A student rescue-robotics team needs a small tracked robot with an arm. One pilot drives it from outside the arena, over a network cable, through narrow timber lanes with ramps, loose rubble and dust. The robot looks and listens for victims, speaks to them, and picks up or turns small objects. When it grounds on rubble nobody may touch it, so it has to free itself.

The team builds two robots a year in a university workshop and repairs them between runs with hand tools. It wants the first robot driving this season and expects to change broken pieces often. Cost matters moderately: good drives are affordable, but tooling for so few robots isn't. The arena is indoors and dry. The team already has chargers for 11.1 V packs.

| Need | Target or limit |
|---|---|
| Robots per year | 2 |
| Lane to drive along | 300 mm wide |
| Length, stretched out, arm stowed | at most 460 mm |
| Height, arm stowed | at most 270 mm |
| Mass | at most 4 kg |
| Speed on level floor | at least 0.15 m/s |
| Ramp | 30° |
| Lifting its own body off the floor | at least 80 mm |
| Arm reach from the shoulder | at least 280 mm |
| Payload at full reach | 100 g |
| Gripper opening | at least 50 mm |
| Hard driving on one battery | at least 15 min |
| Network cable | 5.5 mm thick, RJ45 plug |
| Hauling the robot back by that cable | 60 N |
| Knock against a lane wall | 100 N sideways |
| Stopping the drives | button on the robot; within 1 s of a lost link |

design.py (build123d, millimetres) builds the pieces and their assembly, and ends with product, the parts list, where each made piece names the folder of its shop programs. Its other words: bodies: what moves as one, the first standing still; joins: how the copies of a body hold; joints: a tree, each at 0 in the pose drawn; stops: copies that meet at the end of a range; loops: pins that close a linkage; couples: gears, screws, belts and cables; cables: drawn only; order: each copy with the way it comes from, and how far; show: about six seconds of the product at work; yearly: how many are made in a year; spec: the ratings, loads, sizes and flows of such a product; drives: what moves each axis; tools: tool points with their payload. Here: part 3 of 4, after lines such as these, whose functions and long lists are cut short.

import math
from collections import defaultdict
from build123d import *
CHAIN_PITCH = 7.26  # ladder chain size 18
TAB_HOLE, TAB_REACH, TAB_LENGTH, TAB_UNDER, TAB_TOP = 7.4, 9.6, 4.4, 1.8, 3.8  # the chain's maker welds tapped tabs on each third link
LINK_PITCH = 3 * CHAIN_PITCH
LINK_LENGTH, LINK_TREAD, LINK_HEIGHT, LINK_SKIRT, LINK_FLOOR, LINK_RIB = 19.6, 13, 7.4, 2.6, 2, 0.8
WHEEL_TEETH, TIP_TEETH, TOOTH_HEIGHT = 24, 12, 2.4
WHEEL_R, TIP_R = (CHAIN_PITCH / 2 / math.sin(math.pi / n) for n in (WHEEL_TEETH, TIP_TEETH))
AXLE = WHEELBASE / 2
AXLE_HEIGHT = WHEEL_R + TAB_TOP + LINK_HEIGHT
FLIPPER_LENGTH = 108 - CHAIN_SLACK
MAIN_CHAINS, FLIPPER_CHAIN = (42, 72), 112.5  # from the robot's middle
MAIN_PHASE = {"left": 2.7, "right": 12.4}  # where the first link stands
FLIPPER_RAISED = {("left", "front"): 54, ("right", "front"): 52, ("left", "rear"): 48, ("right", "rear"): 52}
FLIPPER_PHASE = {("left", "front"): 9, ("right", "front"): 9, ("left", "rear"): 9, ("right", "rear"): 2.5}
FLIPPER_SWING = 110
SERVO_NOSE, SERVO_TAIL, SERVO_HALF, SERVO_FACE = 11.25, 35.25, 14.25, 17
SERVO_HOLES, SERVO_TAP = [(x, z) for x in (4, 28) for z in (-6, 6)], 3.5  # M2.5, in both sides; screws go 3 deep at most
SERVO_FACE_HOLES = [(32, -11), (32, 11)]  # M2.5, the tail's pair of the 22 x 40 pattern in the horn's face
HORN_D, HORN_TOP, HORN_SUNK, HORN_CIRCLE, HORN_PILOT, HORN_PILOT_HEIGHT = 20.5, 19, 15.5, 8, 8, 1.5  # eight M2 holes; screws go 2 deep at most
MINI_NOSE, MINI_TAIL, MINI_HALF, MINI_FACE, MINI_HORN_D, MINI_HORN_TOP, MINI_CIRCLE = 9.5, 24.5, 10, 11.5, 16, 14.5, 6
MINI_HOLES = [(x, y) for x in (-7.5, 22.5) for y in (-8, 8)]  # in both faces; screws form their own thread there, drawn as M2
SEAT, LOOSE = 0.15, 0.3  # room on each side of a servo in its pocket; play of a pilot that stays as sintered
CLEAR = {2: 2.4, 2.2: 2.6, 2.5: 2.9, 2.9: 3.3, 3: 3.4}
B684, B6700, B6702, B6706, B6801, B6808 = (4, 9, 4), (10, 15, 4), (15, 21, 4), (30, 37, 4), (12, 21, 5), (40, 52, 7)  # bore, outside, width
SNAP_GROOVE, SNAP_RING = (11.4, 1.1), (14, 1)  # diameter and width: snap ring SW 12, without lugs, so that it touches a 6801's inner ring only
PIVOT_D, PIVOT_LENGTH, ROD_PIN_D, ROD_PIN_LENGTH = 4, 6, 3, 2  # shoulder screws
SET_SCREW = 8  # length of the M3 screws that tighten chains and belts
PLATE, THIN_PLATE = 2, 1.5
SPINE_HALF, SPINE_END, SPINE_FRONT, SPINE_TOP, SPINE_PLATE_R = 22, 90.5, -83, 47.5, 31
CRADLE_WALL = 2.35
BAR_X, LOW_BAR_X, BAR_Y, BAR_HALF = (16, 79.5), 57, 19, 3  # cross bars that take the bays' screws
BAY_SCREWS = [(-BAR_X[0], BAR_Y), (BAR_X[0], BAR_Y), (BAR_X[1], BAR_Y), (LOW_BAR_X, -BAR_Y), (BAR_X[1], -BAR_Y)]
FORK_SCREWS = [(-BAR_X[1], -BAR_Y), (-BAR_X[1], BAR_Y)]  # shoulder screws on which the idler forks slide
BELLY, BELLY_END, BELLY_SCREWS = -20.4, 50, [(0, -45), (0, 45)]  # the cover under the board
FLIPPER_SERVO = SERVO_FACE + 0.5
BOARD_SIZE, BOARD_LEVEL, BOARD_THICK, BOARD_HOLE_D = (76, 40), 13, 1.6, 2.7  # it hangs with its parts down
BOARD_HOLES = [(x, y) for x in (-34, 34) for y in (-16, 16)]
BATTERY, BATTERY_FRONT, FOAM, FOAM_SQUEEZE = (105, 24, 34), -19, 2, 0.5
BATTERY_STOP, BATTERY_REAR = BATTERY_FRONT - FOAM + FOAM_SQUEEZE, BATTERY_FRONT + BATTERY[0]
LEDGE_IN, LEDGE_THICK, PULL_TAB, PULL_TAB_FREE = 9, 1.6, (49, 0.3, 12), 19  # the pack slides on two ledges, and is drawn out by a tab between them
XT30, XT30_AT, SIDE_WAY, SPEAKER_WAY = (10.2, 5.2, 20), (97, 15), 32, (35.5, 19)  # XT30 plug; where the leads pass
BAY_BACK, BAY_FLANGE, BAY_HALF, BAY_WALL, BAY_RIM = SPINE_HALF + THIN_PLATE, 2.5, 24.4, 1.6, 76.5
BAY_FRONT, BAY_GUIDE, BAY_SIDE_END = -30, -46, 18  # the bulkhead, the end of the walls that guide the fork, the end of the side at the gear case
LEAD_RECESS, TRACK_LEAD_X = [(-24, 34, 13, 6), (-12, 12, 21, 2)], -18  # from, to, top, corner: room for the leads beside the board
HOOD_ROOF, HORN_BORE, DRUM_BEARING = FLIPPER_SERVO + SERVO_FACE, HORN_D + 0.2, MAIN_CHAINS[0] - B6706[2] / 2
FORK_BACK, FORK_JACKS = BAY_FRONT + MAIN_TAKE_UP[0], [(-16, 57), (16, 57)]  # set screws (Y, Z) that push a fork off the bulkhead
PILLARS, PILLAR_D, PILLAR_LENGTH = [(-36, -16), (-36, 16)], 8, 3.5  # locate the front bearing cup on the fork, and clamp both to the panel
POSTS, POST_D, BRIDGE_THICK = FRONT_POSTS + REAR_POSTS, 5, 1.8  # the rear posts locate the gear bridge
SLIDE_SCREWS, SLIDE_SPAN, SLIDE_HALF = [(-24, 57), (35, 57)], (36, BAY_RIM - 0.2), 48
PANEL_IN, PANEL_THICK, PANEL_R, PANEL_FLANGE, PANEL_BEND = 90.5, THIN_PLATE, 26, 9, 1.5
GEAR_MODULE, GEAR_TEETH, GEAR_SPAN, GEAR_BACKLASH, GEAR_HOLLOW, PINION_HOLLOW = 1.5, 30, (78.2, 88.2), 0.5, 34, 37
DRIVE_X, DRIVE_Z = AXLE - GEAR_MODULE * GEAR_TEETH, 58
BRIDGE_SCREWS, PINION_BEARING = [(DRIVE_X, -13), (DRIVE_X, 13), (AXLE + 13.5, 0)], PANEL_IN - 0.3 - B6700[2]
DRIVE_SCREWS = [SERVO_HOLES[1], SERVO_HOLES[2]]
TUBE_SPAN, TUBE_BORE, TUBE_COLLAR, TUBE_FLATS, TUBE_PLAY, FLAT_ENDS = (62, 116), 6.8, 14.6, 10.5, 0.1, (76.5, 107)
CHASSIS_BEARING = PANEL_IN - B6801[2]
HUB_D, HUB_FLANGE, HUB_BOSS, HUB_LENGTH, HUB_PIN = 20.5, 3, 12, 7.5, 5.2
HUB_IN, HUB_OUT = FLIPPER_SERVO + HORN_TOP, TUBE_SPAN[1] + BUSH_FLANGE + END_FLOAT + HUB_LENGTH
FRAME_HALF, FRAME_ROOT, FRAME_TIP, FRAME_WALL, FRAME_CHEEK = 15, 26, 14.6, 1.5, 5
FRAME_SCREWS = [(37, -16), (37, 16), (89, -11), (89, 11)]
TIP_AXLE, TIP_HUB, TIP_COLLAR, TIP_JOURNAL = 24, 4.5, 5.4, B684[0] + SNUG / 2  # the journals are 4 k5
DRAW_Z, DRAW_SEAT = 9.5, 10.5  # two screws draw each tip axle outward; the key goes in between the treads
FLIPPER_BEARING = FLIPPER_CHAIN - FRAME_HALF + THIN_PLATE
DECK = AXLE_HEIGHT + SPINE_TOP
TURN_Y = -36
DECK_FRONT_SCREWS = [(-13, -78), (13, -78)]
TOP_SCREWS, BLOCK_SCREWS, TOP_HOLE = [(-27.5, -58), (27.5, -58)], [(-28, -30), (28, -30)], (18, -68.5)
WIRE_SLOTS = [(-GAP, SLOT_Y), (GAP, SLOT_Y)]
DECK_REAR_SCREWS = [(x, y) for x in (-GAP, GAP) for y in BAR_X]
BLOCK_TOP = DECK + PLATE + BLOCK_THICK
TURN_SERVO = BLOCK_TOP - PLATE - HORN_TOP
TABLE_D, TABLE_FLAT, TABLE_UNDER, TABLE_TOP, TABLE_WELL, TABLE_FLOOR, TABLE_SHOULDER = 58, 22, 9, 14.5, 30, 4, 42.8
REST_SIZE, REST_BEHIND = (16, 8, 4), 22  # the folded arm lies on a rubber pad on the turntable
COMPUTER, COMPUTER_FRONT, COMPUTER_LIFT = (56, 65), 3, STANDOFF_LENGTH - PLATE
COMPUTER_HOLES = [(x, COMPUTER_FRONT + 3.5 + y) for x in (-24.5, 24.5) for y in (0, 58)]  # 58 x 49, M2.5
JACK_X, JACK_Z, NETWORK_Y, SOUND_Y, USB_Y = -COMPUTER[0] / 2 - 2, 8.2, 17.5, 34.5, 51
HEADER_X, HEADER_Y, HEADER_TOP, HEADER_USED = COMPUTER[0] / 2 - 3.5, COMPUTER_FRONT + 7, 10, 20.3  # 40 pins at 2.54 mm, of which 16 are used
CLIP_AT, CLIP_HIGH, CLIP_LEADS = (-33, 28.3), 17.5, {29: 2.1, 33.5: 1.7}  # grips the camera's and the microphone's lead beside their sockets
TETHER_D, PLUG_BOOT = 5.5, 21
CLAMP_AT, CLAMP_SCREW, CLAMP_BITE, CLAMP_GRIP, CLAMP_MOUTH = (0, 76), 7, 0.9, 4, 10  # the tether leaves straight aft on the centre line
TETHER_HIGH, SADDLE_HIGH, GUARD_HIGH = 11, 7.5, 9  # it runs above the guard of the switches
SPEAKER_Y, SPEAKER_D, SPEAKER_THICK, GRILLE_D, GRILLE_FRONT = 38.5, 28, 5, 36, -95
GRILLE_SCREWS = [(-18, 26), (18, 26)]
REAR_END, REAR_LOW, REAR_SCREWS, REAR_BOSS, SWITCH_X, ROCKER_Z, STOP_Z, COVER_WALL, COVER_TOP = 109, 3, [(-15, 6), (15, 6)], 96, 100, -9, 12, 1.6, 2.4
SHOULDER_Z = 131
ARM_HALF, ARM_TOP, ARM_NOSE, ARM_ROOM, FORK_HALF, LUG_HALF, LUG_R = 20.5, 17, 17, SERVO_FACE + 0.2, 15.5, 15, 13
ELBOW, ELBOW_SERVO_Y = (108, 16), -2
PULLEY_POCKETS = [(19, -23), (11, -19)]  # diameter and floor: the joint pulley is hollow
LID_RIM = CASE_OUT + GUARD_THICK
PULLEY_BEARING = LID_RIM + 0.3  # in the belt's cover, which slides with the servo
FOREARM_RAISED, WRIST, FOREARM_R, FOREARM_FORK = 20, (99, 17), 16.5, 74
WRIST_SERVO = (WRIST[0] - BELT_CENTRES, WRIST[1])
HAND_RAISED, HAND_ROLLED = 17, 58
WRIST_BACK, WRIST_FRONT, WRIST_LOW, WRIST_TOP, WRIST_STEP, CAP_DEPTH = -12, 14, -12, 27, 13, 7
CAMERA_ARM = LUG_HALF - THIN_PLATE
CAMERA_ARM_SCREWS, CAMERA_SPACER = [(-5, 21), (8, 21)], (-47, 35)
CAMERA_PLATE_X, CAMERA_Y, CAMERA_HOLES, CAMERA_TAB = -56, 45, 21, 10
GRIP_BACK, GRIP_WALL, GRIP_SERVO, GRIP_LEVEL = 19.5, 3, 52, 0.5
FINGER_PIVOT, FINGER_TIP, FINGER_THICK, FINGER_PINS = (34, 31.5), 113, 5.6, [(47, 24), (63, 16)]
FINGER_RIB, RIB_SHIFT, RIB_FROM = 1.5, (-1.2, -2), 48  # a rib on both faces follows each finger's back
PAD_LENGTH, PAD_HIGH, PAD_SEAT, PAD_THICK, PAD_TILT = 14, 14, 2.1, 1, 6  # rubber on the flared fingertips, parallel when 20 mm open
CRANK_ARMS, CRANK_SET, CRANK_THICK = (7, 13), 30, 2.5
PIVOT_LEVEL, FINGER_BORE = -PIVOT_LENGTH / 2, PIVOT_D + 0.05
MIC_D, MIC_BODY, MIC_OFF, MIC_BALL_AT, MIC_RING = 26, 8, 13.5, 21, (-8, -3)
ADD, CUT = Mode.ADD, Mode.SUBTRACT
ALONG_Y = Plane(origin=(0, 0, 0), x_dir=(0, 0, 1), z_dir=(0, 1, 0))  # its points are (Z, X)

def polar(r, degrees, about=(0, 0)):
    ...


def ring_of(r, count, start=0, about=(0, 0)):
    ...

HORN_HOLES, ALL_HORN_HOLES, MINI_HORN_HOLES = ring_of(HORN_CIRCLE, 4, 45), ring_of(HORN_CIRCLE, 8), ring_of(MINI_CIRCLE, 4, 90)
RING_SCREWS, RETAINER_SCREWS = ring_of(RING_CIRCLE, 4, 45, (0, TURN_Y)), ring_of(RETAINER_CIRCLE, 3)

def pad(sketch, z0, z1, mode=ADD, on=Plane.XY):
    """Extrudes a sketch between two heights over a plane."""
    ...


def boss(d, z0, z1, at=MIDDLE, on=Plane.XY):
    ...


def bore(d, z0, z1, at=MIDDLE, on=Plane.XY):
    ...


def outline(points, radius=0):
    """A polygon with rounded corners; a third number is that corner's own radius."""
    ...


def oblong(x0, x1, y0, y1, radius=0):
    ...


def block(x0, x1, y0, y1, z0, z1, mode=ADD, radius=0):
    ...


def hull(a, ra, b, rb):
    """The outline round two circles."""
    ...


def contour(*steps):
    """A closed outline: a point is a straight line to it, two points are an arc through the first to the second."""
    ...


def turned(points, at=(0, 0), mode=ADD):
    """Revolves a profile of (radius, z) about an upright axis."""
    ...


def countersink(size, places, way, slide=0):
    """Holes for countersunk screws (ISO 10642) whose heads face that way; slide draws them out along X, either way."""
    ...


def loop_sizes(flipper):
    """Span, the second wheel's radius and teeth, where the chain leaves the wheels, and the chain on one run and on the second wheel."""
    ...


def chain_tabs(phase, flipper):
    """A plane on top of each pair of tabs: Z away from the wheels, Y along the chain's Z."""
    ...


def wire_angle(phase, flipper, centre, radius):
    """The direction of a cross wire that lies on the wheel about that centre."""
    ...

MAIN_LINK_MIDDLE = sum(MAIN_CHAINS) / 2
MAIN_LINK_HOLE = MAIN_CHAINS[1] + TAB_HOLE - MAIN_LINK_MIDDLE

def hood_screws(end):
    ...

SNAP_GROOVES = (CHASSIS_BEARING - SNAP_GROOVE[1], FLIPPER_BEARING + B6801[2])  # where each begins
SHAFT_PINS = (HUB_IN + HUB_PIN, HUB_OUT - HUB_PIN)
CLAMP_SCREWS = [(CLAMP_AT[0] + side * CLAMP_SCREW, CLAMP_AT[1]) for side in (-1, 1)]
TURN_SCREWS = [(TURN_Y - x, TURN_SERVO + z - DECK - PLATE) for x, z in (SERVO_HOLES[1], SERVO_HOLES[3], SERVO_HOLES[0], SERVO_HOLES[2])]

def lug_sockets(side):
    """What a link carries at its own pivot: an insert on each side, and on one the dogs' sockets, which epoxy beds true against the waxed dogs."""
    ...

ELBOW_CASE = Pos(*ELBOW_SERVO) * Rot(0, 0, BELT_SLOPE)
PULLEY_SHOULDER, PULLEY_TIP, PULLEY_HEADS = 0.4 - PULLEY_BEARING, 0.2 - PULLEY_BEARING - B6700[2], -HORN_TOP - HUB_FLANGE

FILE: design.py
# ================================================================ hand: X forward
ROLL_SERVO = WRIST_FRONT - MINI_FACE
WRIST_SCREWS = MINI_HOLES  # (up, across)


def make_wrist_block():
    room = MINI_HALF + SEAT
    with BuildPart() as p:
        pad(outline([(WRIST_BACK, WRIST_LOW, 1.5), (WRIST_FRONT, WRIST_LOW), (WRIST_FRONT, WRIST_TOP), (WRIST_BACK, WRIST_TOP, 1.5)]), -LUG_HALF, LUG_HALF)
        for side in (-1, 1):
            block(WRIST_BACK, WRIST_FRONT, WRIST_STEP, WRIST_TOP, side * CAMERA_ARM, side * LUG_HALF, CUT)
        block(ROLL_SERVO - MINI_FACE, WRIST_FRONT, -MINI_NOSE - SEAT, MINI_TAIL + SEAT, -room, room, CUT)
        bore(CLEAR[2], WRIST_BACK, 0, WRIST_SCREWS, Plane.YZ)
        block(WRIST_BACK, 0, 5, 17, -5, 5, CUT)  # for the servo's plugs
        bore(3, -LUG_HALF, LUG_HALF, CAMERA_ARM_SCREWS)
        lug_sockets(-1)
    return p.part


def make_wrist_cap():
    """Covers the roll servo's plugs; the leads come in from below."""
    back, low, half = WRIST_BACK - CAP_DEPTH, 7, 12
    with BuildPart() as p:
        pad(outline([(WRIST_BACK, low), (WRIST_BACK, WRIST_TOP + 1), (back, WRIST_TOP + 1, 5), (back, low, 1)]), -half, half)
        block(back + 1.4, WRIST_BACK, low, 18.5, 1.4 - half, half - 1.4, CUT)
        bore(CLEAR[2], back, WRIST_BACK, WRIST_SCREWS[2:], Plane.YZ)
        bore(4.6, back, WRIST_BACK - 2, WRIST_SCREWS[2:], Plane.YZ)
    return p.part


def make_wrist_plate():
    """Drawn with X up and Y across."""
    with BuildPart() as p:
        pad(outline([(WRIST_LOW, -CAMERA_ARM), (WRIST_TOP - 2, -CAMERA_ARM), (WRIST_TOP, -10.5), (WRIST_TOP, 10.5), (WRIST_TOP - 2, CAMERA_ARM), (WRIST_LOW, CAMERA_ARM)],
                    1), 0, THIN_PLATE)
        bore(MINI_HORN_D + 0.8, 0, THIN_PLATE)
        pad(outline([(10, -11), (19.5, -11), (19.5, -5), (24.5, -5), (24.5, 5), (19.5, 5), (19.5, 11), (10, 11)], 1), 0, THIN_PLATE, CUT)
        bore(2.2, 0, THIN_PLATE, WRIST_SCREWS)
    return p.part


def make_camera_arm():
    with BuildPart() as p:
        pad(contour((WRIST_FRONT, WRIST_STEP + 0.2), (WRIST_FRONT, WRIST_TOP - 1), (4, WRIST_TOP - 1), (1, 24.5), (-9, 24.5), ((-27, 30), (-43, 43)), (-43, 49),
                    ((-44.5, 53), (-49, 54.5)), (-79, 52.5),
                    ((-81, 51.5), (-82, 49.5)), (-82, 39), ((-81, 37), (-79, 36)), (-54, 36), (-48, 31), (-43, 31.5), ((-27, 21.5), (-10, 16.5)), (-6, WRIST_STEP + 0.2)),
            0, THIN_PLATE)
        block(-78, -67, 39.5, 49.5, 0, THIN_PLATE, CUT, 1.5)
        block(-63, CAMERA_PLATE_X - THIN_PLATE - 2, 39.5, 49.5, 0, THIN_PLATE, CUT, 1)
        block(CAMERA_PLATE_X - THIN_PLATE - 0.1, CAMERA_PLATE_X + 0.1, CAMERA_Y - CAMERA_TAB / 2 - 0.1, CAMERA_Y + CAMERA_TAB / 2 + 0.1, 0, THIN_PLATE, CUT)
        bore(3, 0, THIN_PLATE, [(-40.5, 35.5), (-34.5, 30.7), (-28, 26.5), (-21, 23.4), (-13.5, 21.2)])
        bore(CLEAR[2], 0, THIN_PLATE, [*CAMERA_ARM_SCREWS, CAMERA_SPACER])
    return p.part


CAMERA_SCREWS = [(x * CAMERA_HOLES / 2, y * CAMERA_HOLES / 2) for x in (-1, 1) for y in (-1, 1)]


def make_camera_plate():
    """Drawn with X up and Y across; its tabs sit in the arms' slots."""
    with BuildPart() as p:
        block(-14, 14, -CAMERA_ARM, CAMERA_ARM, 0, THIN_PLATE, radius=1.5)
        block(-CAMERA_TAB / 2, CAMERA_TAB / 2, -LUG_HALF, LUG_HALF, 0, THIN_PLATE)
        block(10.5, 15, -LUG_HALF - 0.5, LUG_HALF + 0.5, 0, THIN_PLATE, radius=1.5)
        bore(20.5, 0, THIN_PLATE)
        bore(CLEAR[2], 0, THIN_PLATE, CAMERA_SCREWS)
    return p.part


GRIP_SERVO_Z = GRIP_LEVEL - MINI_HORN_TOP
GRIP_SCREWS = [(GRIP_SERVO - x, y) for x, y in MINI_HOLES]
FINGER_PIVOTS = [FINGER_PIVOT, (FINGER_PIVOT[0], -FINGER_PIVOT[1])]


def make_gripper_frame():
    """X forward, Y across the fingers, Z out of their plane."""
    floor, room, side = GRIP_SERVO_Z - MINI_FACE, MINI_HALF + SEAT, MINI_HALF + 2
    ear = [(GRIP_BACK, 11), (GRIP_BACK + 1, 24, 6), (28, 37, 4), (40, 37, 5), (46, 20, 3), (46, 11)]
    with BuildPart() as p:
        pad(outline([(GRIP_BACK, 8.5), (GRIP_BACK, -12), (25.5, floor - 2), (GRIP_SERVO + MINI_NOSE + 1, floor - 2), (GRIP_SERVO + MINI_NOSE + 1, floor + 3),
                     (46, PIVOT_LEVEL), (40, PIVOT_LEVEL), (40, 8.5)]), -side, side, on=Plane.XZ)
        fillet(p.edges().group_by(Axis.Z)[-1].filter_by(Axis.X), 4)
        for way in (-1, 1):
            pad(outline([(x, way * y, *r) for x, y, *r in ear]), PIVOT_LEVEL - 4.5, PIVOT_LEVEL)
        boss(MINI_HORN_D, ROLL_SERVO + MINI_HORN_TOP, GRIP_BACK, on=Plane.YZ)
        pad(outline([(GRIP_BACK + GRIP_WALL, 6.7), (GRIP_BACK + GRIP_WALL, -11.2), (27.2, floor), (80, floor), (80, 6.7)]), -room, room, CUT, Plane.XZ)
        bore(CLEAR[2], 0, GRIP_BACK + GRIP_WALL, ring_of(MINI_CIRCLE, 4, 45), Plane.YZ)
        bore(CLEAR[2], floor - 2, floor, GRIP_SCREWS)
        bore(4, PIVOT_LEVEL - 4.5, PIVOT_LEVEL, FINGER_PIVOTS)
        block(GRIP_SERVO - 20, GRIP_SERVO - 10, -3, 3, floor - 2, floor, CUT, 1)  # for the servo's lead
    return p.part


PAD_AT = Pos(FINGER_TIP - FINGER_PIVOT[0], PAD_SEAT - FINGER_PIVOT[1]) * Rot(0, 0, -PAD_TILT)


def make_finger():
    """Drawn about its pivot, as the finger on +Y; the other is the same piece turned over."""
    x, y = FINGER_PIVOT
    at, heel, half = lambda a, b: (a - x, b - y), FINGER_TIP - PAD_LENGTH - x, FINGER_THICK / 2
    blade = contour(polar(4.5, 75), (polar(4.5, 160), polar(4.5, 235)), at(44, 20), (at(61, 12), at(80, 4)), at(FINGER_TIP, 1.5), at(FINGER_TIP, 6),
                    at(FINGER_TIP - 2, 7.5), (at(97, 7.6), at(84, 10.5)), (at(72, 16.5), at(62, 24)), (at(49, 32), polar(4.5, 75)))
    with BuildPart() as p:
        pad(blade, -PAD_HIGH / 2, PAD_HIGH / 2)
        for side in (-1, 1):  # the tip flares to carry its pad
            pad(outline([(-6, side * half), (heel - 12, side * half), (heel, side * PAD_HIGH / 2), (heel, side * PAD_HIGH), (-6, side * PAD_HIGH)]), -10, y, CUT, Plane.XZ)
        pad((blade - Pos(*RIB_SHIFT) * blade) & oblong(RIB_FROM - x, heel, -y, y), -half - FINGER_RIB, half + FINGER_RIB)
        pad(PAD_AT * oblong(-50, 1, -10, 0), -PAD_HIGH, PAD_HIGH, CUT)
        bore(FINGER_BORE, -FINGER_THICK, FINGER_THICK)
        bore(3, -FINGER_THICK, FINGER_THICK, [at(*pin) for pin in FINGER_PINS])
    return p.part


def make_finger_pad():
    with BuildPart() as p:
        block(-PAD_LENGTH, 0, -PAD_HIGH / 2, PAD_HIGH / 2, 0, PAD_THICK, radius=0.8)
    return p.part


CRANK_PINS = [(-CRANK_ARMS[0], 0), (CRANK_ARMS[1], 0)]
CRANK_SCREWS = [(0, -MINI_CIRCLE), (0, MINI_CIRCLE)]
ROD_ENDS = [(polar(CRANK_PINS[0][0], CRANK_SET, (GRIP_SERVO, 0)), FINGER_PINS[0]),
            (polar(CRANK_PINS[1][0], CRANK_SET, (GRIP_SERVO, 0)), (FINGER_PINS[1][0], -FINGER_PINS[1][1]))]

def make_crank():
    with BuildPart() as p:
        pad(hull((0, 0), 9.7, CRANK_PINS[1], 2.6), 0, CRANK_THICK)
        bore(2, 0, CRANK_THICK, CRANK_PINS)
        bore(4, 0, CRANK_THICK)
        countersink(2, [(*s, CRANK_THICK) for s in CRANK_SCREWS], (0, 0, 1))
    return p.part


def make_rod(k):
    ends = [(0, 0), (math.dist(*ROD_ENDS[k]), 0)]
    with BuildPart() as p:
        pad(hull(ends[0], 3.2, ends[1], 3.2), 0, THIN_PLATE)
        bore(ROD_PIN_D, 0, THIN_PLATE, ends)
    return p.part


def make_power_board():
    with BuildPart() as p:
        block(-BOARD_SIZE[0] / 2, BOARD_SIZE[0] / 2, -BOARD_SIZE[1] / 2, BOARD_SIZE[1] / 2, 0, BOARD_THICK)
        bore(BOARD_HOLE_D, 0, BOARD_THICK, BOARD_HOLES)
    return p.part


def make_battery_pad():  # drawn free; the pack squeezes it by a quarter
    with BuildPart() as p:
        block(-15, 15, -10, 10, 0, FOAM, radius=2)
    return p.part


# ================================================================ bought parts
def make_servo():
    with BuildPart() as p:
        block(-SERVO_NOSE, SERVO_TAIL, -SERVO_HALF, SERVO_HALF, -SERVO_FACE, SERVO_FACE)
        chamfer(p.edges().filter_by(Axis.Z), 2)
        for side in (-1, 1):
            bore(HORN_D + 0.1, side * HORN_SUNK, side * SERVO_FACE)
            bore(12.06, side * 11, side * HORN_SUNK)
            bore(2.5, side * (SERVO_HALF - SERVO_TAP), side * SERVO_HALF, [(z, x) for x, z in SERVO_HOLES], ALONG_Y)
        bore(16.1, 11, 13)  # the output gear is shut in the case
        bore(2.5, SERVO_FACE - SERVO_TAP, SERVO_FACE, SERVO_FACE_HOLES)
        block(0, SERVO_TAIL, -4.5, 4.5, -SERVO_FACE, -11, CUT)  # wire channel
        block(18, 28, -4.5, 4.5, -11, -8, CUT)  # two bus sockets
    return p.part


def make_horn(hollow=False):
    with BuildPart() as p:
        boss(HORN_D, HORN_SUNK + 0.05, HORN_TOP)
        boss(12, 14.5 if hollow else 11.05, HORN_TOP)
        if not hollow:
            boss(16, 11.05, 12.95)  # the servo's output gear, on which the horn is screwed
        bore(2, HORN_SUNK, HORN_TOP, ALL_HORN_HOLES)
        bore(HORN_PILOT, 0, HORN_TOP) if hollow else boss(HORN_PILOT, HORN_TOP, HORN_TOP + HORN_PILOT_HEIGHT)
    return p.part


def make_mini_servo():
    with BuildPart() as p:
        block(-MINI_NOSE, MINI_TAIL, -MINI_HALF, MINI_HALF, -MINI_FACE, MINI_FACE, radius=1)
        bore(6.06, 5, MINI_FACE)
        for side in (-1, 1):
            bore(2, side * (MINI_FACE - 5), side * MINI_FACE, MINI_HOLES)
        block(6, MINI_TAIL, -4.5, 4.5, -MINI_FACE, -6.5, CUT)  # two bus sockets
    return p.part


def make_mini_horn():
    with BuildPart() as p:
        boss(MINI_HORN_D, MINI_FACE + 0.05, MINI_HORN_TOP)
        boss(6, 5.05, MINI_HORN_TOP)
        bore(2, MINI_FACE, MINI_HORN_TOP, MINI_HORN_HOLES)
    return p.part


def make_inner_ring(size):
    d, outside, width = size
    with BuildPart() as p:
        boss(d + 0.32 * (outside - d), 0, width)
        bore(d, 0, width)
    return p.part


def make_snap_ring():
    with BuildPart() as p:
        boss(SNAP_RING[0], 0, SNAP_RING[1])
        bore(SNAP_GROOVE[0], 0, SNAP_RING[1])
        block(0, SNAP_RING[0], -1, 1, 0, SNAP_RING[1], CUT)
    return p.part


def make_outer_ring(size):
    """With its balls and seals."""
    d, outside, width = size
    seal, face = (d + 0.32 * (outside - d)) / 2 + 0.05, (outside - 0.32 * (outside - d)) / 2
    with BuildPart() as p:
        turned([(face, 0), (outside / 2, 0), (outside / 2, width), (face, width), (face, width - 0.3), (seal, width - 0.3), (seal, 0.3), (face, 0.3)])
    return p.part


HEADS = {("ISO4762", 2): (3.8, 2), ("ISO4762", 3): (5.5, 3), ("ISO7045", 2): (4, 1.6), ("ISO7380", 2.5): (4.7, 1.4), ("ISO7380", 3): (5.7, 1.65),
         ("TAPPING", 2.2): (4.2, 1.8), ("TAPPING", 2.9): (5.5, 2.4)}


def make_screw(name):
    kind, size = name.split()
    d, length = map(float, size.lstrip("M").split("x"))
    with BuildPart() as p:
        if kind == "ISO10642":
            turned([(0, 0), (1.12 * d, 0), (d / 2, -0.62 * d), (d / 2, -length), (0, -length)])
            top = 0
        elif kind == "ISO4026":
            boss(d, -length, top := 0)
        else:
            head, top = HEADS[kind, d]
            crown = [(head / 2, top)] if kind == "ISO4762" else [(head / 2, top * (0.15 if kind == "ISO7380" else 0.5)), (head / 4, top)]
            turned([(0, top), (0, -length), (d / 2, -length), (d / 2, 0), (head / 2, 0), *crown])
        pad(outline(ring_of((0.29 if kind == "ISO4026" else 0.4) * d, 6)), top - 0.4 * d, top, CUT)
    return p.part


def make_shoulder_screw(d, length, thread, thread_length, head, high):
    with BuildPart() as p:
        turned([(0, high), (head / 2, high), (head / 2, 0), (d / 2 - 0.015, 0), (d / 2 - 0.015, -length), (thread / 2, -length), (thread / 2, -length - thread_length),
                (0, -length - thread_length)])
        pad(outline(ring_of(0.3 * d, 6)), 0.3, high, CUT)
    return p.part


def make_thumb_screw():
    with BuildPart() as p:
        turned([(0, -6), (1, -6), (1, 0), (2, 0), (2, 4), (3, 4), (3, 7, 0.5), (0, 7)])
    return p.part


def make_tube(d, hole, z0, z1):
    with BuildPart() as p:
        boss(d, z0, z1)
        if hole:
            bore(hole, z0, z1)
    return p.part


def make_standoff():
    with BuildPart() as p:
        pad(outline(ring_of(2.3, 6)), -CAMERA_ARM, CAMERA_ARM)
        for side in (-1, 1):
            bore(2, side * (CAMERA_ARM - 6), side * CAMERA_ARM)
    return p.part


def make_battery():
    with BuildPart() as p:
        block(0, BATTERY[0], 0, BATTERY[1], -BATTERY[2] / 2, BATTERY[2] / 2)
        fillet(p.edges().filter_by(Axis.X), 2)
    return p.part


def make_pull_tab():
    length, thick, width = PULL_TAB
    with BuildPart() as p:
        pad(oblong(-width / 2, width / 2, PULL_TAB_FREE - length, PULL_TAB_FREE, 3), -thick, 0, on=ALONG_Y)
    return p.part


def make_computer():
    half, y0 = COMPUTER[0] / 2, COMPUTER_FRONT
    with BuildPart() as p:
        block(-half, half, y0, y0 + COMPUTER[1], 0, BOARD_THICK, radius=3)
        bore(2.75, 0, BOARD_THICK, COMPUTER_HOLES)
        block(JACK_X, JACK_X + 21, NETWORK_Y - 8, NETWORK_Y + 8, BOARD_THICK, 15)  # RJ45
        block(JACK_X, JACK_X + 14, NETWORK_Y - 5.9, NETWORK_Y + 5.9, JACK_Z - 4.1, JACK_Z + 4.1, CUT)
        block(JACK_X + 1.5, JACK_X + 6, NETWORK_Y - 3.2, NETWORK_Y + 3.2, JACK_Z, JACK_Z + 5, CUT)
        block(JACK_X, JACK_X + 14, USB_Y - 6.6, USB_Y + 6.6, BOARD_THICK, 8.6)  # USB A
        block(JACK_X, JACK_X + 9, USB_Y - 6, USB_Y + 6, 2.8, 7.8, CUT)
        block(JACK_X, JACK_X + 14, SOUND_Y - 3.5, SOUND_Y + 3.5, BOARD_THICK, 8.6)  # 3.5 mm jack
        bore(3.6, JACK_X, JACK_X + 9, [(SOUND_Y, 5.3)], Plane.YZ)
        for start, end in ((0, HEADER_USED), (HEADER_USED + 0.8, 51)):  # 40-pin header
            block(HEADER_X - 2.5, HEADER_X + 2.5, HEADER_Y + start, HEADER_Y + end, BOARD_THICK, HEADER_TOP)
        block(-4, 12, y0 + 24, y0 + 40, BOARD_THICK, 7)  # processor with its heat sink
    return p.part


def make_header_socket():
    """Low, with a hood from whose end the lead leaves, so that the arm swings over it."""
    with BuildPart() as p:
        block(-3.2, 3.2, -1.5, HEADER_USED + 0.7, BOARD_THICK + 2.5, HEADER_TOP + 4, radius=0.6)
        block(-2.5, 2.5, 0, HEADER_USED, 0, HEADER_TOP, CUT)
    return p.part


def make_plug():
    """RJ45 with its latch and boot, pointing to +Z."""
    with BuildPart() as p:
        block(-4.05, 2.2, -5.85, 5.85, -2, 14)
        pad(outline([(2.2, 13.5), (4.05, 11), (4.05, 4.5), (4.55, 1.6), (4.05, 1.6), (4.05, -1.5), (3.35, -1.5), (3.35, 10.7), (2.2, 12.2)]), -3, 3, on=Plane.XZ)
        with BuildSketch(Plane.XY.offset(-2)):
            RectangleRounded(11, 14, 2.5)
        with BuildSketch(Plane.XY.offset(-13)):
            RectangleRounded(8, 9, 3.5)
        loft()
        for k in range(4):
            boss(7.8 - 0.3 * k, -14.2 - 2 * k, -13 - 2 * k)
        boss(6.2, -PLUG_BOOT, -13)
    return p.part


def make_battery_plug():
    with BuildPart() as p:
        block(-XT30[0] / 2, XT30[0] / 2, -XT30[1] / 2, XT30[1] / 2, -XT30[2] / 2, XT30[2] / 2, radius=1)
    return p.part


def make_speaker():
    with BuildPart() as p:
        turned([(0, -SPEAKER_THICK), (7.5, -SPEAKER_THICK), (7.5, -3), (SPEAKER_D / 2, -2), (SPEAKER_D / 2, 0), (12.5, 0), (4, -1.2), (0, -0.6)])
    return p.part


def make_camera():
    """Two boards on four posts, with the lens on +Z; X is up."""
    with BuildPart() as p:
        block(-13, 13, -13, 13, -7.6, -6)
        boss(15, -6, 0)
        bore(12, -6, 0)  # S-mount, M12 x 0.5
        boss(3.6, -22, 0, CAMERA_SCREWS)
        block(-13, 14.5, -13, 13, -23.6, -22)
        block(10.5, 14.5, -15.5, 15.5, -23.6, -22)
        block(-6, 6, -9, 9, -22, -17)
        bore(2, -5, 0, CAMERA_SCREWS)
    return p.part


def make_lens():
    with BuildPart() as p:
        turned([(0, -5), (6, -5), (6, 0), (10, 0), (10, 7, 1.5), (7, 8), (7, 12.5, 0.8), (4.5, 12.5), (3.5, 11), (0, 11.5)])
    return p.part


def make_microphone():
    with BuildPart() as p:
        Sphere(MIC_D / 2)
        boss(MIC_BODY, 0, MIC_BALL_AT - 2.5)
    return p.part


def make_rocker():
    with BuildPart() as p:
        block(-9.5, 9.5, -6.35, 6.35, -11, 0)
        block(-10.5, 10.5, -7.5, 7.5, 0, 2)
        pad(outline([(-8.3, 2), (8.3, 2), (8.3, 5), (-8.3, 3)]), -5, 5, on=Plane.XZ)
        for x in (-3.5, 3.5):
            block(x - 0.4, x + 0.4, -2.4, 2.4, -17, -11)
    return p.part


def make_stop_button():
    with BuildPart() as p:
        turned([(0, -9), (4, -9), (4, 0), (5.5, 0), (5.5, 1.5), (3, 1.5), (3, 4), (6.5, 4), (6.5, 7.5, 2), (0, 7.5)])
        for x in (-1.8, 1.8):
            block(x - 0.2, x + 0.2, -1, 1, -12.5, -9)
    return p.part


def make_nut():
    with BuildPart() as p:
        pad(outline(ring_of(7.5, 6)), 0, 4)
        bore(8, 0, 4)
    return p.part


# ================================================================ where each copy goes, and in which order
PLACES, BODIES = defaultdict(list), defaultdict(list, frame=[])
JOINS, JOINTS, COUPLES, DRIVES, LOOPS = [], [], [], [], []
FLIP = Rot(180, 0, 0)


def place(piece, at, body):
    PLACES[piece].append(at)
    BODIES[body].append(name := f"{piece}-{len(PLACES[piece])}")
    return name


def point(at, x=0, y=0, z=0):
    return [round(v, 4) for v in (at * Pos(x, y, z)).position]


def way(at, x=0, y=0, z=1):
    return [round(v, 6) for v in ((at * Pos(x, y, z)).position - at.position).normalized()]


def facing(at, spot, direction):
    return at * Plane(spot, z_dir=direction).location


def put(names, come, travel=40):
    return {"put": [names] if isinstance(names, str) else list(names), "from": come, "travel": travel}


def aside(name, steps, come, travel):
    """Built on the bench, and then put in as one."""
    return [{"group": name, "steps": [{"put": steps[0]["put"]}, *steps[1:]]}, put("@" + name, come, travel)]


def screws(piece, at, spots, direction, body, travel=25):
    """One step: screws whose heads face that direction."""
    return put([place(piece, facing(at, s, direction), body) for s in spots], way(at, *direction), travel)


def inserts(piece, at, spots, direction, body, into, join="press"):
    step = screws(piece, at, spots, direction, body, 8)
    JOINS.extend([name, into, join] for name in step["put"])
    return step


def level(points, z):
    return [(x, y, z) for x, y in points]


def servo(kind, at, body, moves, turn=0):
    return [place(f"{kind} servo", at, body), place(f"{kind} horn", at * Rot(0, 0, turn), moves)]


def bearing(size, at, inner, outer, shaft, housing):
    """Bonded in its housing, and pressed on its shaft if one is named."""
    rings = [place(f"Bearing {size} inner", at, inner), place(f"Bearing {size} outer", at, outer)]
    JOINS.extend([ring, seat, join] for ring, seat, join in zip(rings, (shaft, housing), ("press", "glue")) if seat)
    return rings


UNFOLDED = {"shoulder": {"elbow": 140}, "elbow": {"shoulder": 60}, "wrist pitch": {"elbow": 60}}  # the folded arm opens before these go to their ends


def hinge(name, on, at, span=None, moves=None, axis=None):
    JOINTS.append({"name": name, "type": "hinge", "on": on, "moves": moves or name, "at": point(at), "axis": axis or way(at), **({"range": span} if span else {}),
                   **({"after": UNFOLDED[name]} if name in UNFOLDED else {})})


def drive(joint, by, rated, peak, speed):
    DRIVES.append({"joint": joint, "by": by, "rated": rated, "peak": peak, "speed": speed})


def track(chain, links, at, phase, flipper, body):
    """Steps that screw the links to the chain's tabs."""
    steps, hole = [], TAB_HOLE if flipper else MAIN_LINK_HOLE
    for plane in chain_tabs(phase, flipper):
        link = at * plane.location
        steps += [put(place(links, link, body), way(link), 6), screws("Cap screw M2x4", link, [(0, -hole, LINK_FLOOR), (0, hole, LINK_FLOOR)], UP, body, 10)]
    return [{"put": [name], "in_place": "wound"} for name in chain] + steps


def turned_over(phase, flipper):
    """The same stand of the links, seen from the other side."""
    *_, run, wrap = loop_sizes(flipper)
    return (2 * run + wrap - phase) % LINK_PITCH


ARM_LIMIT, GRIP_LIMIT = 1.4, 0.45  # N m at 11.1 V, by the servos' current limits. A belt pulls 44 N at work and 113 N in a stall; 3GT bears 120 N for good
UP, DOWN, ACROSS = (0, 0, 1), (0, 0, -1), [1, 0, 0]
WORLD = Location()
SIDES = {name: Plane((0, 0, AXLE_HEIGHT), x_dir=(0, 1, 0), z_dir=(sign, 0, 0)).location for name, sign in (("left", 1), ("right", -1))}
ENDS = {"front": -1, "rear": 1}
BODY = SIDES["left"]
CHAIN_PHASE, FLIPPERS = {}, {}

spine, coupling = place("Spine", BODY, "frame"), place("Battery plug", BODY * Pos(*XT30_AT), "frame")
JOINS.append([coupling, spine, "glue"])  # only the board's half is glued in; the pack's half pulls out of it
BOARD = BODY * Pos(0, BOARD_LEVEL, 0) * Rot(0, 0, 180) * Rot(-90, 0, 0)
ORDER = [{"put": [spine]}, inserts("Insert M3x4", BODY, [(REAR_BOSS, y, z) for z, y in REAR_SCREWS], (1, 0, 0), "frame", spine), put(coupling, ACROSS, 20),
         inserts("Insert M3x4", BODY, [(x, BELLY, z) for z, x in BELLY_SCREWS], (0, -1, 0), "frame", spine),
         *[inserts("Insert M3x4", BODY, level(FORK_SCREWS, k * SPINE_HALF), (0, 0, k), "frame", spine) for k in (-1, 1)],
         inserts("Battery pad", BODY * Pos(BATTERY_STOP, BAR_Y + BAR_HALF + 11) * Rot(0, 90, 0), [(0, 0, 0)], UP, "frame", spine, "glue")]
TRACK_STEPS = []

for side, S in SIDES.items():
    out, inward, upright = way(S), way(S, *DOWN), side == "left"
    phase = CHAIN_PHASE[side] = MAIN_PHASE[side] if upright else turned_over(MAIN_PHASE[side], False)
    hub_body = {"front": f"{side} front axle", "rear": f"{side} track"}
    hub_turn = {end: wire_angle(phase, False, (AXLE + sign * AXLE, 0), WHEEL_R) for end, sign in ENDS.items()}
    swing, shafts, carriers = {}, {}, {"rear": place("Track bay", S, "frame"), "front": place("Idler fork", S, "frame")}
    bay, fork = carriers.values()
    fittings = {"rear": [inserts("Lead seal", S * Pos(TRACK_LEAD_X, 0, BAY_BACK + BAY_FLANGE), [(0, 0, 0)], UP, "frame", bay, "glue")],
                "front": [inserts("Insert M3x4", S, [(FORK_BACK, *at) for at in FORK_JACKS], (1, 0, 0), "frame", fork),
                          inserts("Insert M3x4", S, level(PILLARS, PANEL_IN), UP, "frame", fork)]}
    fixings = {"rear": screws("Tapping screw 2.9x13", S, [(x, y if upright else -y, BAY_BACK + BAY_FLANGE) for x, y in BAY_SCREWS], UP, "frame", 70),
               "front": screws("Pivot screw", S, level(FORK_SCREWS, SPINE_HALF + PIVOT_LENGTH), UP, "frame", 25)}
    ORDER.append(put(place("Spine plate", BODY * Pos(0, 0, SPINE_HALF if upright else -BAY_BACK), "frame"), out, 20))
    for end, carrier in carriers.items():  # each goes on with its flipper servo and shaft
        sign = ENDS[end]
        name, axle = f"{side} {end} flipper", S * Pos(sign * AXLE, 0)
        swing[end] = (90 - sign * (90 - FLIPPER_RAISED[side, end])) * (1 if upright else -1)
        F, tail = axle * Rot(0, 0, swing[end]), 90 + 90 * sign
        motor = servo("Strong", axle * Pos(0, 0, FLIPPER_SERVO) * Rot(0, 0, tail), "frame", name, swing[end] - tail)
        shaft = shafts[end] = place("Flipper shaft", F, name)
        hub = place("Shaft hub", F * Pos(0, 0, HUB_IN), name)
        pin = place("Cross pin", facing(F, (-HUB_BOSS / 2, 0, SHAFT_PINS[0]), (1, 0, 0)), name)
        sleeve = place("Bearing sleeve", axle * Pos(0, 0, DRUM_BEARING), "frame")
        JOINS += [[pin, hub, "press"], [pin, shaft, "press"], [sleeve, carrier, "glue"]]
        ORDER += [*aside(f"{side} {end} carrier", [
            put(carrier, out), *fittings[end], put(sleeve, out, 10), put(motor, inward, 20),
            screws("Button screw M2.5x5", S, level(hood_screws(sign), HOOD_ROOF + CRADLE_WALL), UP, "frame", 55),
            *aside(f"{name} shaft", [put(shaft, out), put(hub, way(F, *DOWN), 12), put(pin, way(F, 1, 0, 0), 14)], out, 10),
            screws("Cap screw M2x5", F, level(ALL_HORN_HOLES, HUB_IN + HUB_FLANGE), UP, name, 12)], out, 90), fixings[end]]
        raised = FLIPPER_RAISED[side, end]
        hinge(name, "frame", axle * Pos(0, 0, FLIPPER_CHAIN), [-FLIPPER_SWING - raised, FLIPPER_SWING - raised], axis=[sign, 0, 0])
        drive(name, motor, 1.1, 3.8, 60)
    # these tighten the track: the key goes in from the front, between two treads, and the panel's two screws then lock the fork
    ORDER.append(screws("Set screw M3x8", S, [(BAY_FRONT - SET_SCREW, *at) for at in FORK_JACKS], (-1, 0, 0), "frame", 12))

    # track drive
    pinion_body, pinion_turn = f"{side} pinion", 180 + 180 / GEAR_TEETH - hub_turn["rear"]
    M = S * Pos(DRIVE_X, 0, DRIVE_Z) * Rot(0, 0, 180)
    motor = servo("Track", M, "frame", pinion_body, pinion_turn - 180)
    ORDER.append(put(motor, out, 55))
    drums, hubs = {}, {end: S * Pos(sign * AXLE, 0) * Rot(0, 0, hub_turn[end]) for end, sign in ENDS.items()}
    tubes = {end: place("Hollow axle", H, hub_body[end]) for end, H in hubs.items()}
    for end, H in hubs.items():
        drums[end] = place("Drive drum" if end == "rear" else "Idle drum", H, hub_body[end])
        rings = bearing(6706, H * Pos(0, 0, DRUM_BEARING), "frame", hub_body[end], None, drums[end])
        ORDER += aside(f"{side} {end} drum", [put(drums[end], out), put(rings, inward, 10)], out, 90)
        hinge(hub_body[end], "frame", H * Pos(0, 0, MAIN_LINK_MIDDLE), axis=ACROSS)
    G = S * Pos(DRIVE_X, 0, DRIVE_Z + HORN_TOP) * Rot(0, 0, pinion_turn)
    pinion = place("Pinion", G, pinion_body)
    ORDER += [put(place("Gear case", S, "frame"), out, 55), put(pinion, out, 20), screws("Cap screw M2x5", G, level(ALL_HORN_HOLES, HUB_FLANGE), UP, pinion_body, 15)]
    hinge(pinion_body, "frame", G, axis=ACROSS)
    COUPLES.append({"follows": pinion_body, "drive": hub_body["rear"], "ratio": -1, "between": [pinion, drums["rear"]]})
    drive(hub_body["rear"], motor, 0.8, 2.7, 420)

    # Panel, axles, their bearings and the flippers' inner halves are built on the bench, where each 6801 is pressed on by a tube on its inner ring,
    # with the axle's other end on the press's table. This side then slides into the drums by hand, and comes off so for service: no press acts through balls.
    housings = {"front": place("Bearing cup", S * Pos(-AXLE, 0, PANEL_IN), "frame"), "rear": place("Gear bridge", S * Pos(0, 0, PANEL_IN), "frame")}
    pinion_bearing = put(bearing(6700, S * Pos(DRIVE_X, 0, PINION_BEARING), pinion_body, "frame", None, housings["rear"]), out, 8)
    side_steps = [put(place("Side panel", S * Pos(0, 0, PANEL_IN), "frame"), out)]
    for end, sign in ENDS.items():
        name, H, F, tube = f"{side} {end} flipper", hubs[end], S * Pos(sign * AXLE, 0) * Rot(0, 0, swing[end]), tubes[end]
        bush, inner = place("Inner bush", H * Pos(0, 0, TUBE_SPAN[0]) * FLIP, hub_body[end]), place("Flipper inner half", F * Pos(0, 0, FLIPPER_CHAIN) * FLIP, name)
        snap_rings = [place("Snap ring", H * Pos(0, 0, z), hub_body[end]) for z in (CHASSIS_BEARING - SNAP_RING[1], SNAP_GROOVES[1])]
        JOINS += [[bush, tube, "press"], *[[ring, tube, "snap"] for ring in snap_rings]]
        face = FLIPPER_BEARING - THIN_PLATE
        side_steps += [
            *aside(f"{name} axle", [
                put(tube, out), put(bush, inward, 10), put(bearing(6801, H * Pos(0, 0, CHASSIS_BEARING), hub_body[end], "frame", tube, housings[end]), inward, 32),
                put(snap_rings[0], inward, 26), put(housings[end], inward, 35), *([pinion_bearing] if end == "rear" else [])], inward, 35),
            *([screws("Tapping screw 2.2x8", S, level(BRIDGE_SCREWS, PANEL_IN + PANEL_THICK), UP, "frame", 12)] if end == "rear" else []),
            *aside(f"{name} inner", [
                put(inner, out), put(bearing(6801, F * Pos(0, 0, FLIPPER_BEARING), hub_body[end], name, tube, inner), inward, 12),
                put(place("Bearing retainer", F * Pos(0, 0, face), name), inward, 8),
                screws("Tapping screw 2.2x6.5", F, level(RETAINER_SCREWS, face), DOWN, name, 10)], out, 25),
            put(snap_rings[1], out, 15)]
    ORDER += [*aside(f"{side} side", side_steps, out, 70),
              *[screws(kind, S, level(spots, PANEL_IN + PANEL_THICK), UP, "frame", 12) for kind, spots in (("Tapping screw 2.9x9.5", POSTS), ("Button screw M3x6", PILLARS))]]
    for k in (-1, 1):  # the track's servo is screwed down once the bridge has centred its pinion
        L = S * Pos(0, k * BAY_HALF + (THIN_PLATE if k > 0 else 0), 0) * Rot(90, 0, 0)
        ORDER += [screws("Button screw M2.5x5", M, [(x, -k * (SERVO_HALF + SEAT + CRADLE_WALL), z) for x, z in DRIVE_SCREWS], (0, -k, 0), "frame", 15),
                  put(place("Slide plate", L, "frame"), way(S, 0, k, 0), 10),
                  screws("Tapping screw 2.2x6.5", S, [(x, k * (BAY_HALF + THIN_PLATE), z) for x, z in SLIDE_SCREWS], (0, k, 0), "frame", 12)]
    chains = [place(f"{side.capitalize()} chain", S * Pos(-AXLE, 0, x), "frame") for x in MAIN_CHAINS]
    COUPLES += [{"follows": hub_body["front"], "drive": hub_body["rear"], "between": [drums["front"], drums["rear"]], "belt": chain} for chain in chains]
    TRACK_STEPS += track(chains, "Main link", S * Pos(-AXLE, 0, MAIN_LINK_MIDDLE), phase, False, "frame")

    for end, sign in ENDS.items():  # flippers
        name, tip_body, H = f"{side} {end} flipper", f"{side} {end} tip wheel", hubs[end]
        F = S * Pos(sign * AXLE, 0) * Rot(0, 0, swing[end])
        C = FLIPPERS[side, end] = F * Pos(0, 0, FLIPPER_CHAIN)
        stand = FLIPPER_PHASE[side, end] if upright == (sign > 0) else turned_over(FLIPPER_PHASE[side, end], True)
        tooth = 360 / WHEEL_TEETH
        stand += ((wire_angle(stand, True, (0, 0), WHEEL_R) + swing[end] - hub_turn[end] + tooth / 2) % tooth - tooth / 2) * CHAIN_PITCH / tooth
        CHAIN_PHASE[side, end] = stand
        wheel, bush = place("Flipper sprocket", H, hub_body[end]), place("Outer bush", H * Pos(0, 0, TUBE_SPAN[1]), hub_body[end])
        hub, pin = place("Flipper hub", F * Pos(0, 0, HUB_OUT) * FLIP, name), place("Cross pin", facing(F, (-HUB_BOSS / 2, 0, SHAFT_PINS[1]), (1, 0, 0)), name)
        T = C * Pos(FLIPPER_LENGTH, 0) * Rot(0, 0, wire_angle(stand, True, (FLIPPER_LENGTH, 0), TIP_R))
        tip, spindle = place("Tip wheel", T, tip_body), place("Tip axle", C * Pos(FLIPPER_LENGTH, 0), name)
        JOINS += [[bush, tubes[end], "press"], [pin, hub, "press"], [pin, shafts[end], "press"]]
        tip_steps = [put(spindle, out), put(tip, out, 18),
                     *[put(bearing(684, at * Pos(0, 0, TIP_HUB - B684[2]), name, tip_body, spindle, tip), way(at), 14) for at in (T, T * FLIP)]]
        ORDER += [put(wheel, out, 25), put(bush, out, 16), put(hub, out, 12), put(pin, way(F, -1, 0, 0), 14), *aside(tip_body, tip_steps, out, 20),
                  put(place("Flipper outer half", C, name), out, 20), screws("Tapping screw 2.2x13", C, level(FRAME_SCREWS, FRAME_CHEEK + 1), UP, name),
                  screws("Cap screw M2x12", C, [(FLIPPER_LENGTH + DRAW_SEAT, 0, k * DRAW_Z) for k in (-1, 1)], (1, 0, 0), name, 18)]
        chain = place(f"{side.capitalize()} {end} chain", C, name)
        hinge(tip_body, name, T, axis=ACROSS)
        COUPLES.append({"follows": tip_body, "drive": hub_body[end], "between": [tip, wheel], "belt": chain})
        TRACK_STEPS += track([chain], "Flipper link", C, stand, True, name)
ORDER += TRACK_STEPS

# deck and turntable
ON_DECK, BLOCK, TABLE = Pos(0, 0, DECK + PLATE), Pos(0, 0, BLOCK_TOP), Pos(0, TURN_Y, BLOCK_TOP)
TURN = Pos(0, TURN_Y, TURN_SERVO) * Rot(0, 0, -90)
motor, ring, table = servo("Arm", TURN, "frame", "turntable"), place("Bearing ring", TABLE * Pos(0, 0, PLATE), "frame"), place("Turntable", TABLE, "turntable")
deck, foam = place("Deck plate", Pos(0, 0, DECK), "frame"), place("Battery pad", Pos(0, 55, DECK) * FLIP, "frame")
rest = place("Arm rest", TABLE * Pos(0, REST_BEHIND, TABLE_TOP), "turntable")
JOINS += [[foam, deck, "glue"], [rest, table, "glue"]]
standoffs = [place("Standoff", Pos(*at, DECK), "frame") for at in COMPUTER_HOLES + CLAMP_SCREWS]
JOINS += [[name, deck, "press"] for name in standoffs]  # self-clinching; their heads and undercuts are left off
ORDER += [*aside("deck", [
    put(place("Deck block", ON_DECK, "frame"), UP), put(motor, DOWN, 45),
    *[screws("Button screw M2.5x5", ON_DECK, [(k * (SERVO_HALF + SEAT + CRADLE_WALL), y, z) for y, z in TURN_SCREWS], (k, 0, 0), "frame", 12) for k in (-1, 1)],
    put(place("Clamp disc", TABLE * Pos(0, 0, -PLATE), "turntable"), UP, 10), put(place("Top plate", BLOCK, "frame"), UP, 10),
    # the table is pressed in on the bench, with the inner ring on a tube, so neither the balls nor the servo take the force
    *aside("table", [put(bearing(6808, TABLE, "turntable", "frame", table, ring), UP), put(ring, UP, 12), put(table, UP, 15)], UP, 15),
    screws("Cap screw M2x8", TABLE, level(HORN_HOLES, TABLE_FLOOR), UP, "turntable"), put(rest, UP, 8),
    screws("Tapping screw 2.2x9.5", ON_DECK, level(RING_SCREWS, 4), DOWN, "frame", 15),  # last, when horn, table and bearing have centred the ring
    screws("Tapping screw 2.2x6.5", BLOCK, level(TOP_SCREWS, PLATE), UP, "frame", 12),
    *aside("deck plate", [put(deck, UP), put(standoffs, DOWN, 8)], DOWN, 40), put(place("Lead clip", ON_DECK * Pos(*CLIP_AT), "frame"), UP, 8),
    screws("Tapping screw 2.2x6.5", WORLD, level([*BLOCK_SCREWS, CLIP_AT], DECK), DOWN, "frame", 12),
    put(foam, DOWN, 10)], UP, 40),
    screws("Tapping screw 2.2x13", ON_DECK, level(DECK_FRONT_SCREWS, 3), UP, "frame"),
    screws("Tapping screw 2.2x9.5", ON_DECK, level(DECK_REAR_SCREWS, 0), UP, "frame", 12)]
hinge("turntable", "frame", TABLE, [-150, 150])
drive("turntable", motor, 0.5, ARM_LIMIT, 90)

# computer, tether and covers
PI = ON_DECK * Pos(0, 0, COMPUTER_LIFT)
PLUG = PI * Plane((JACK_X, NETWORK_Y, JACK_Z), x_dir=(0, 0, 1), z_dir=(1, 0, 0)).location
FRONT = Plane((0, SPINE_FRONT, AXLE_HEIGHT), x_dir=(1, 0, 0), z_dir=(0, -1, 0)).location
computer, plug = place("Computer", PI, "frame"), place("Network plug", PLUG, "frame")
grille, speaker = place("Speaker cover", FRONT, "frame"), place("Loudspeaker", FRONT * Pos(0, SPEAKER_Y, SPINE_FRONT - GRILLE_FRONT - 3), "frame")
hatch = place("Rear cover", BODY, "frame")
rocker, button = place("Main switch", Pos(ROCKER_Z, SWITCH_X, DECK), "frame"), place("Stop button", Pos(STOP_Z, SWITCH_X, DECK), "frame")
nut = place("Button nut", Pos(STOP_Z, SWITCH_X, DECK - COVER_TOP - 4), "frame")
CLAMP, header = ON_DECK * Pos(*CLAMP_AT, TETHER_HIGH), place("Header socket", PI * Pos(HEADER_X, HEADER_Y), "frame")
battery, tab = (place(piece, BODY * Pos(x, BAR_Y + BAR_HALF), "frame") for piece, x in (("Battery", BATTERY_FRONT), ("Pull tab", BATTERY_REAR)))
JOINS += [[speaker, grille, "glue"], [plug, computer, "snap"], [rocker, hatch, "snap"], [header, computer, "press"], [tab, battery, "glue"]]

ORDER += [inserts("Wire grommet", ON_DECK, level(WIRE_SLOTS, 0), UP, "frame", deck, "glue"), put(computer, UP, 20),
          screws("Button screw M2.5x5", PI, level(COMPUTER_HOLES, BOARD_THICK), UP, "frame", 12),
          put(header, UP, 10), put(plug, [-1, 0, 0], 18), *[put(place(piece, CLAMP, "frame"), UP, 10) for piece in ("Tether post", "Tether clamp")],
          screws("Button screw M2.5x20", ON_DECK, level(CLAMP_SCREWS, TETHER_HIGH + SADDLE_HIGH), UP, "frame"),
          *aside("speaker", [put(grille, UP), put(speaker, [0, 1, 0], 14)], [0, -1, 0], 25),
          screws("Tapping screw 2.2x9.5", FRONT, level(GRILLE_SCREWS, 3), UP, "frame", 15),
          put(place("Power board", BOARD, "frame"), DOWN, 60), screws("Tapping screw 2.2x6.5", BOARD, level(BOARD_HOLES, BOARD_THICK), UP, "frame", 50),
          put(place("Belly cover", BODY, "frame"), DOWN, 25),
          screws("Button screw M3x6", BODY, [(x, BELLY - PLATE, z) for z, x in BELLY_SCREWS], (0, -1, 0), "frame", 20),
          *aside("battery", [put(battery, UP), put(tab, DOWN, 5)], [0, 1, 0], 120),
          *aside("hatch", [put(hatch, UP), put(button, UP, 25), {"put": [nut], "path": [[0, 0, -12], [0, -25, 0]]}, put(rocker, UP, 30)], [0, 1, 0], 25),
          screws("Cap screw M3x6", BODY, [(REAR_BOSS + 3, y, z) for z, y in REAR_SCREWS], (1, 0, 0), "frame", 20)]

# arm
ARM = Plane((0, TURN_Y, SHOULDER_Z), x_dir=(0, 1, 0), z_dir=(1, 0, 0)).location
FORE = ARM * Pos(*ELBOW) * Rot(0, 180, 0) * Rot(0, 0, FOREARM_RAISED)
HAND = FORE * Pos(*WRIST) * Rot(0, 0, HAND_RAISED - FOREARM_RAISED)
GRIP = HAND * Rot(HAND_ROLLED - 90, 0, 0)
upper_arm, forearm, wrist_block = place("Upper arm", ARM, "upper arm"), place("Forearm", FORE, "forearm"), place("Wrist block", HAND, "wrist")


def belt_joint(joint, link, on, L, case, moves, J, span, rated, speed):
    """A servo in one link turns the next by a belt: steps before the next link goes into the fork, and steps after."""
    pulley_body, side, inward = f"{joint} pulley", way(L, *DOWN), way(L)
    M = L * Pos(case.position) * FLIP
    J = J if way(J) == way(L) else J * Rot(0, 180, 0)
    motor, small, large = servo("Arm", M, on, pulley_body), place("Servo pulley", L * Pos(case.position), pulley_body), place("Joint pulley", J, moves)
    belt, pivot = place("Belt", L * case, on), place("Pivot screw", J * Pos(0, 0, ARM_HALF), moves)
    before = [put(bearing(6702, J * Pos(0, 0, -ARM_HALF), moves, on, None, link), side, 15),
              put(bearing(684, J * Pos(0, 0, ARM_HALF - B684[2]), moves, on, None, link), inward, 8), put(motor, way(L, 0, -1, 0), 40)]
    # The limp belt is tucked under the case's lip first, and the pulleys are pushed into its loops. The servo's screws stay loose until the set screw has tightened it.
    guard, cover = (place(piece, L * case * Pos(0, 0, -LID_RIM), on) for piece in ("Belt guard", "Belt cover"))
    rings = bearing(6700, M * Pos(0, 0, PULLEY_BEARING), pulley_body, on, None, cover)
    after = [{"put": [belt], "in_place": "wound"}, put(large, side, 20), screws("Cap screw M3x8", J, [(0, 0, PULLEY_POCKETS[-1][1])], DOWN, moves), put(pivot, inward, 14),
             put(small, side, 15), screws("Cap screw M2x5", L * Pos(case.position), level(ALL_HORN_HOLES, PULLEY_HEADS), DOWN, pulley_body, 15), put(guard, side, 10),
             *aside(f"{joint} cover", [put(cover, side), put(rings, inward, 8)], side, 10)]
    hinge(joint, on, J, span, moves, axis=[-1, 0, 0])
    hinge(pulley_body, on, M, axis=[-1, 0, 0])
    COUPLES.append({"follows": pulley_body, "drive": joint, "between": [small, large], "belt": belt})
    drive(joint, motor, rated, ARM_LIMIT, speed)
    return before, after


def lug_inserts(at, body, into):
    return [inserts("Insert M3x4", at, [(0, 0, ARM_HALF - PIVOT_LENGTH)], UP, body, into), inserts("Insert M3x4", at, [(0, 0, -LUG_HALF)], DOWN, body, into)]


shoulder_servo, idler = servo("Strong", ARM, "upper arm", "turntable"), place("Shoulder idler", ARM * FLIP, "turntable")
hinge("shoulder", "turntable", ARM, [0, 180], "upper arm")
drive("shoulder", shoulder_servo, 1.1, 3.8, 60)
elbow_before, elbow_after = belt_joint("elbow", upper_arm, "upper arm", ARM, ELBOW_CASE, "forearm", FORE, [0, 160], 0.55, 60)
wrist_before, wrist_after = belt_joint("wrist pitch", forearm, "forearm", FORE, Pos(*WRIST_SERVO), "wrist", HAND, [-100, 8], 0.4, 90)

# gripper
ROLL, JAW = HAND * Plane.YZ.offset(ROLL_SERVO).location, GRIP * Pos(GRIP_SERVO, 0, GRIP_SERVO_Z) * Rot(0, 0, 180)
CRANK = GRIP * Pos(GRIP_SERVO, 0, GRIP_LEVEL) * Rot(0, 0, CRANK_SET)
roll_servo, jaw_servo = servo("Hand", ROLL, "wrist", "hand", HAND_ROLLED - 45), servo("Hand", JAW, "hand", "crank", CRANK_SET)
hinge("wrist roll", "wrist", ROLL, [-150 - HAND_ROLLED, 150 - HAND_ROLLED], "hand", axis=way(ROLL))
hinge("gripper", "hand", CRANK, [-2, 50], "crank", axis=way(CRANK, *DOWN))
drive("wrist roll", roll_servo, 0.2, 0.9, 90)
drive("gripper", jaw_servo, 0.2, GRIP_LIMIT, 60)
gripper_frame = place("Gripper frame", GRIP, "hand")
gripper_steps = [*aside("gripper frame", [put(gripper_frame, UP), inserts("Insert M3x4", GRIP, level(FINGER_PIVOTS, PIVOT_LEVEL), UP, "hand", gripper_frame)], way(ROLL),
                        15),
                 screws("Pan screw M2x8", GRIP, [(GRIP_BACK + GRIP_WALL, y, z) for y, z in ring_of(MINI_CIRCLE, 4, 45)], (1, 0, 0), "hand", 50),
                 put(jaw_servo, way(ROLL), 45),
                 screws("Pan screw M2x6", GRIP, level(GRIP_SCREWS, GRIP_SERVO_Z - MINI_FACE - 2), DOWN, "hand", 10), put(place("Crank", CRANK, "crank"), way(GRIP), 10),
                 screws("Countersunk screw M2x5", CRANK, level(CRANK_SCREWS, CRANK_THICK), UP, "crank", 10)]
for k, (side, rod) in enumerate((("left", "Rear rod"), ("right", "Front rod"))):
    (start, end), finger_body, rod_body = ROD_ENDS[k], f"{side} finger", f"{side} rod"
    P = GRIP * Pos(*FINGER_PIVOTS[k])
    R = GRIP * Pos(*start, GRIP_LEVEL + CRANK_THICK + 0.15) * Rot(0, 0, math.degrees(math.atan2(end[1] - start[1], end[0] - start[0])))
    finger = place("Finger", F := P * FLIP if k else P, finger_body)
    rubber = place("Finger pad", F := F * PAD_AT * Rot(90, 0, 0), finger_body)
    JOINS.append([rubber, finger, "glue"])
    gripper_steps += [*aside(finger_body, [put(finger, UP), put(rubber, way(F), 6),
                                           inserts("Insert M2x3", GRIP, [(*end, FINGER_THICK / 2)], UP, finger_body, finger)], way(GRIP), 12),
                      screws("Pivot screw", P, [(0, 0, -PIVOT_LEVEL)], UP, "hand", 14), put(place(rod, R, rod_body), way(GRIP), 8),
                      screws("Rod pin", GRIP, [(*start, GRIP_LEVEL + CRANK_THICK + ROD_PIN_LENGTH)], UP, "crank", 8),
                      screws("Rod pin", GRIP, [(*end, FINGER_THICK / 2 + ROD_PIN_LENGTH)], UP, finger_body, 8)]
    hinge(finger_body, "hand", P)
    hinge(rod_body, "crank", R)
    LOOPS.append({"between": [rod_body, finger_body], "at": point(GRIP, *end, FINGER_THICK / 2 + 1), "axis": way(GRIP)})

# wrist and camera
CAMERA = HAND * Pos(0, CAMERA_Y) * Plane.YZ.offset(CAMERA_PLATE_X - THIN_PLATE).location
PLATE_AT = HAND * Plane.YZ.offset(WRIST_FRONT).location
arms = [place("Camera arm", HAND * Pos(0, 0, z), "wrist") for z in (-LUG_HALF, CAMERA_ARM)]
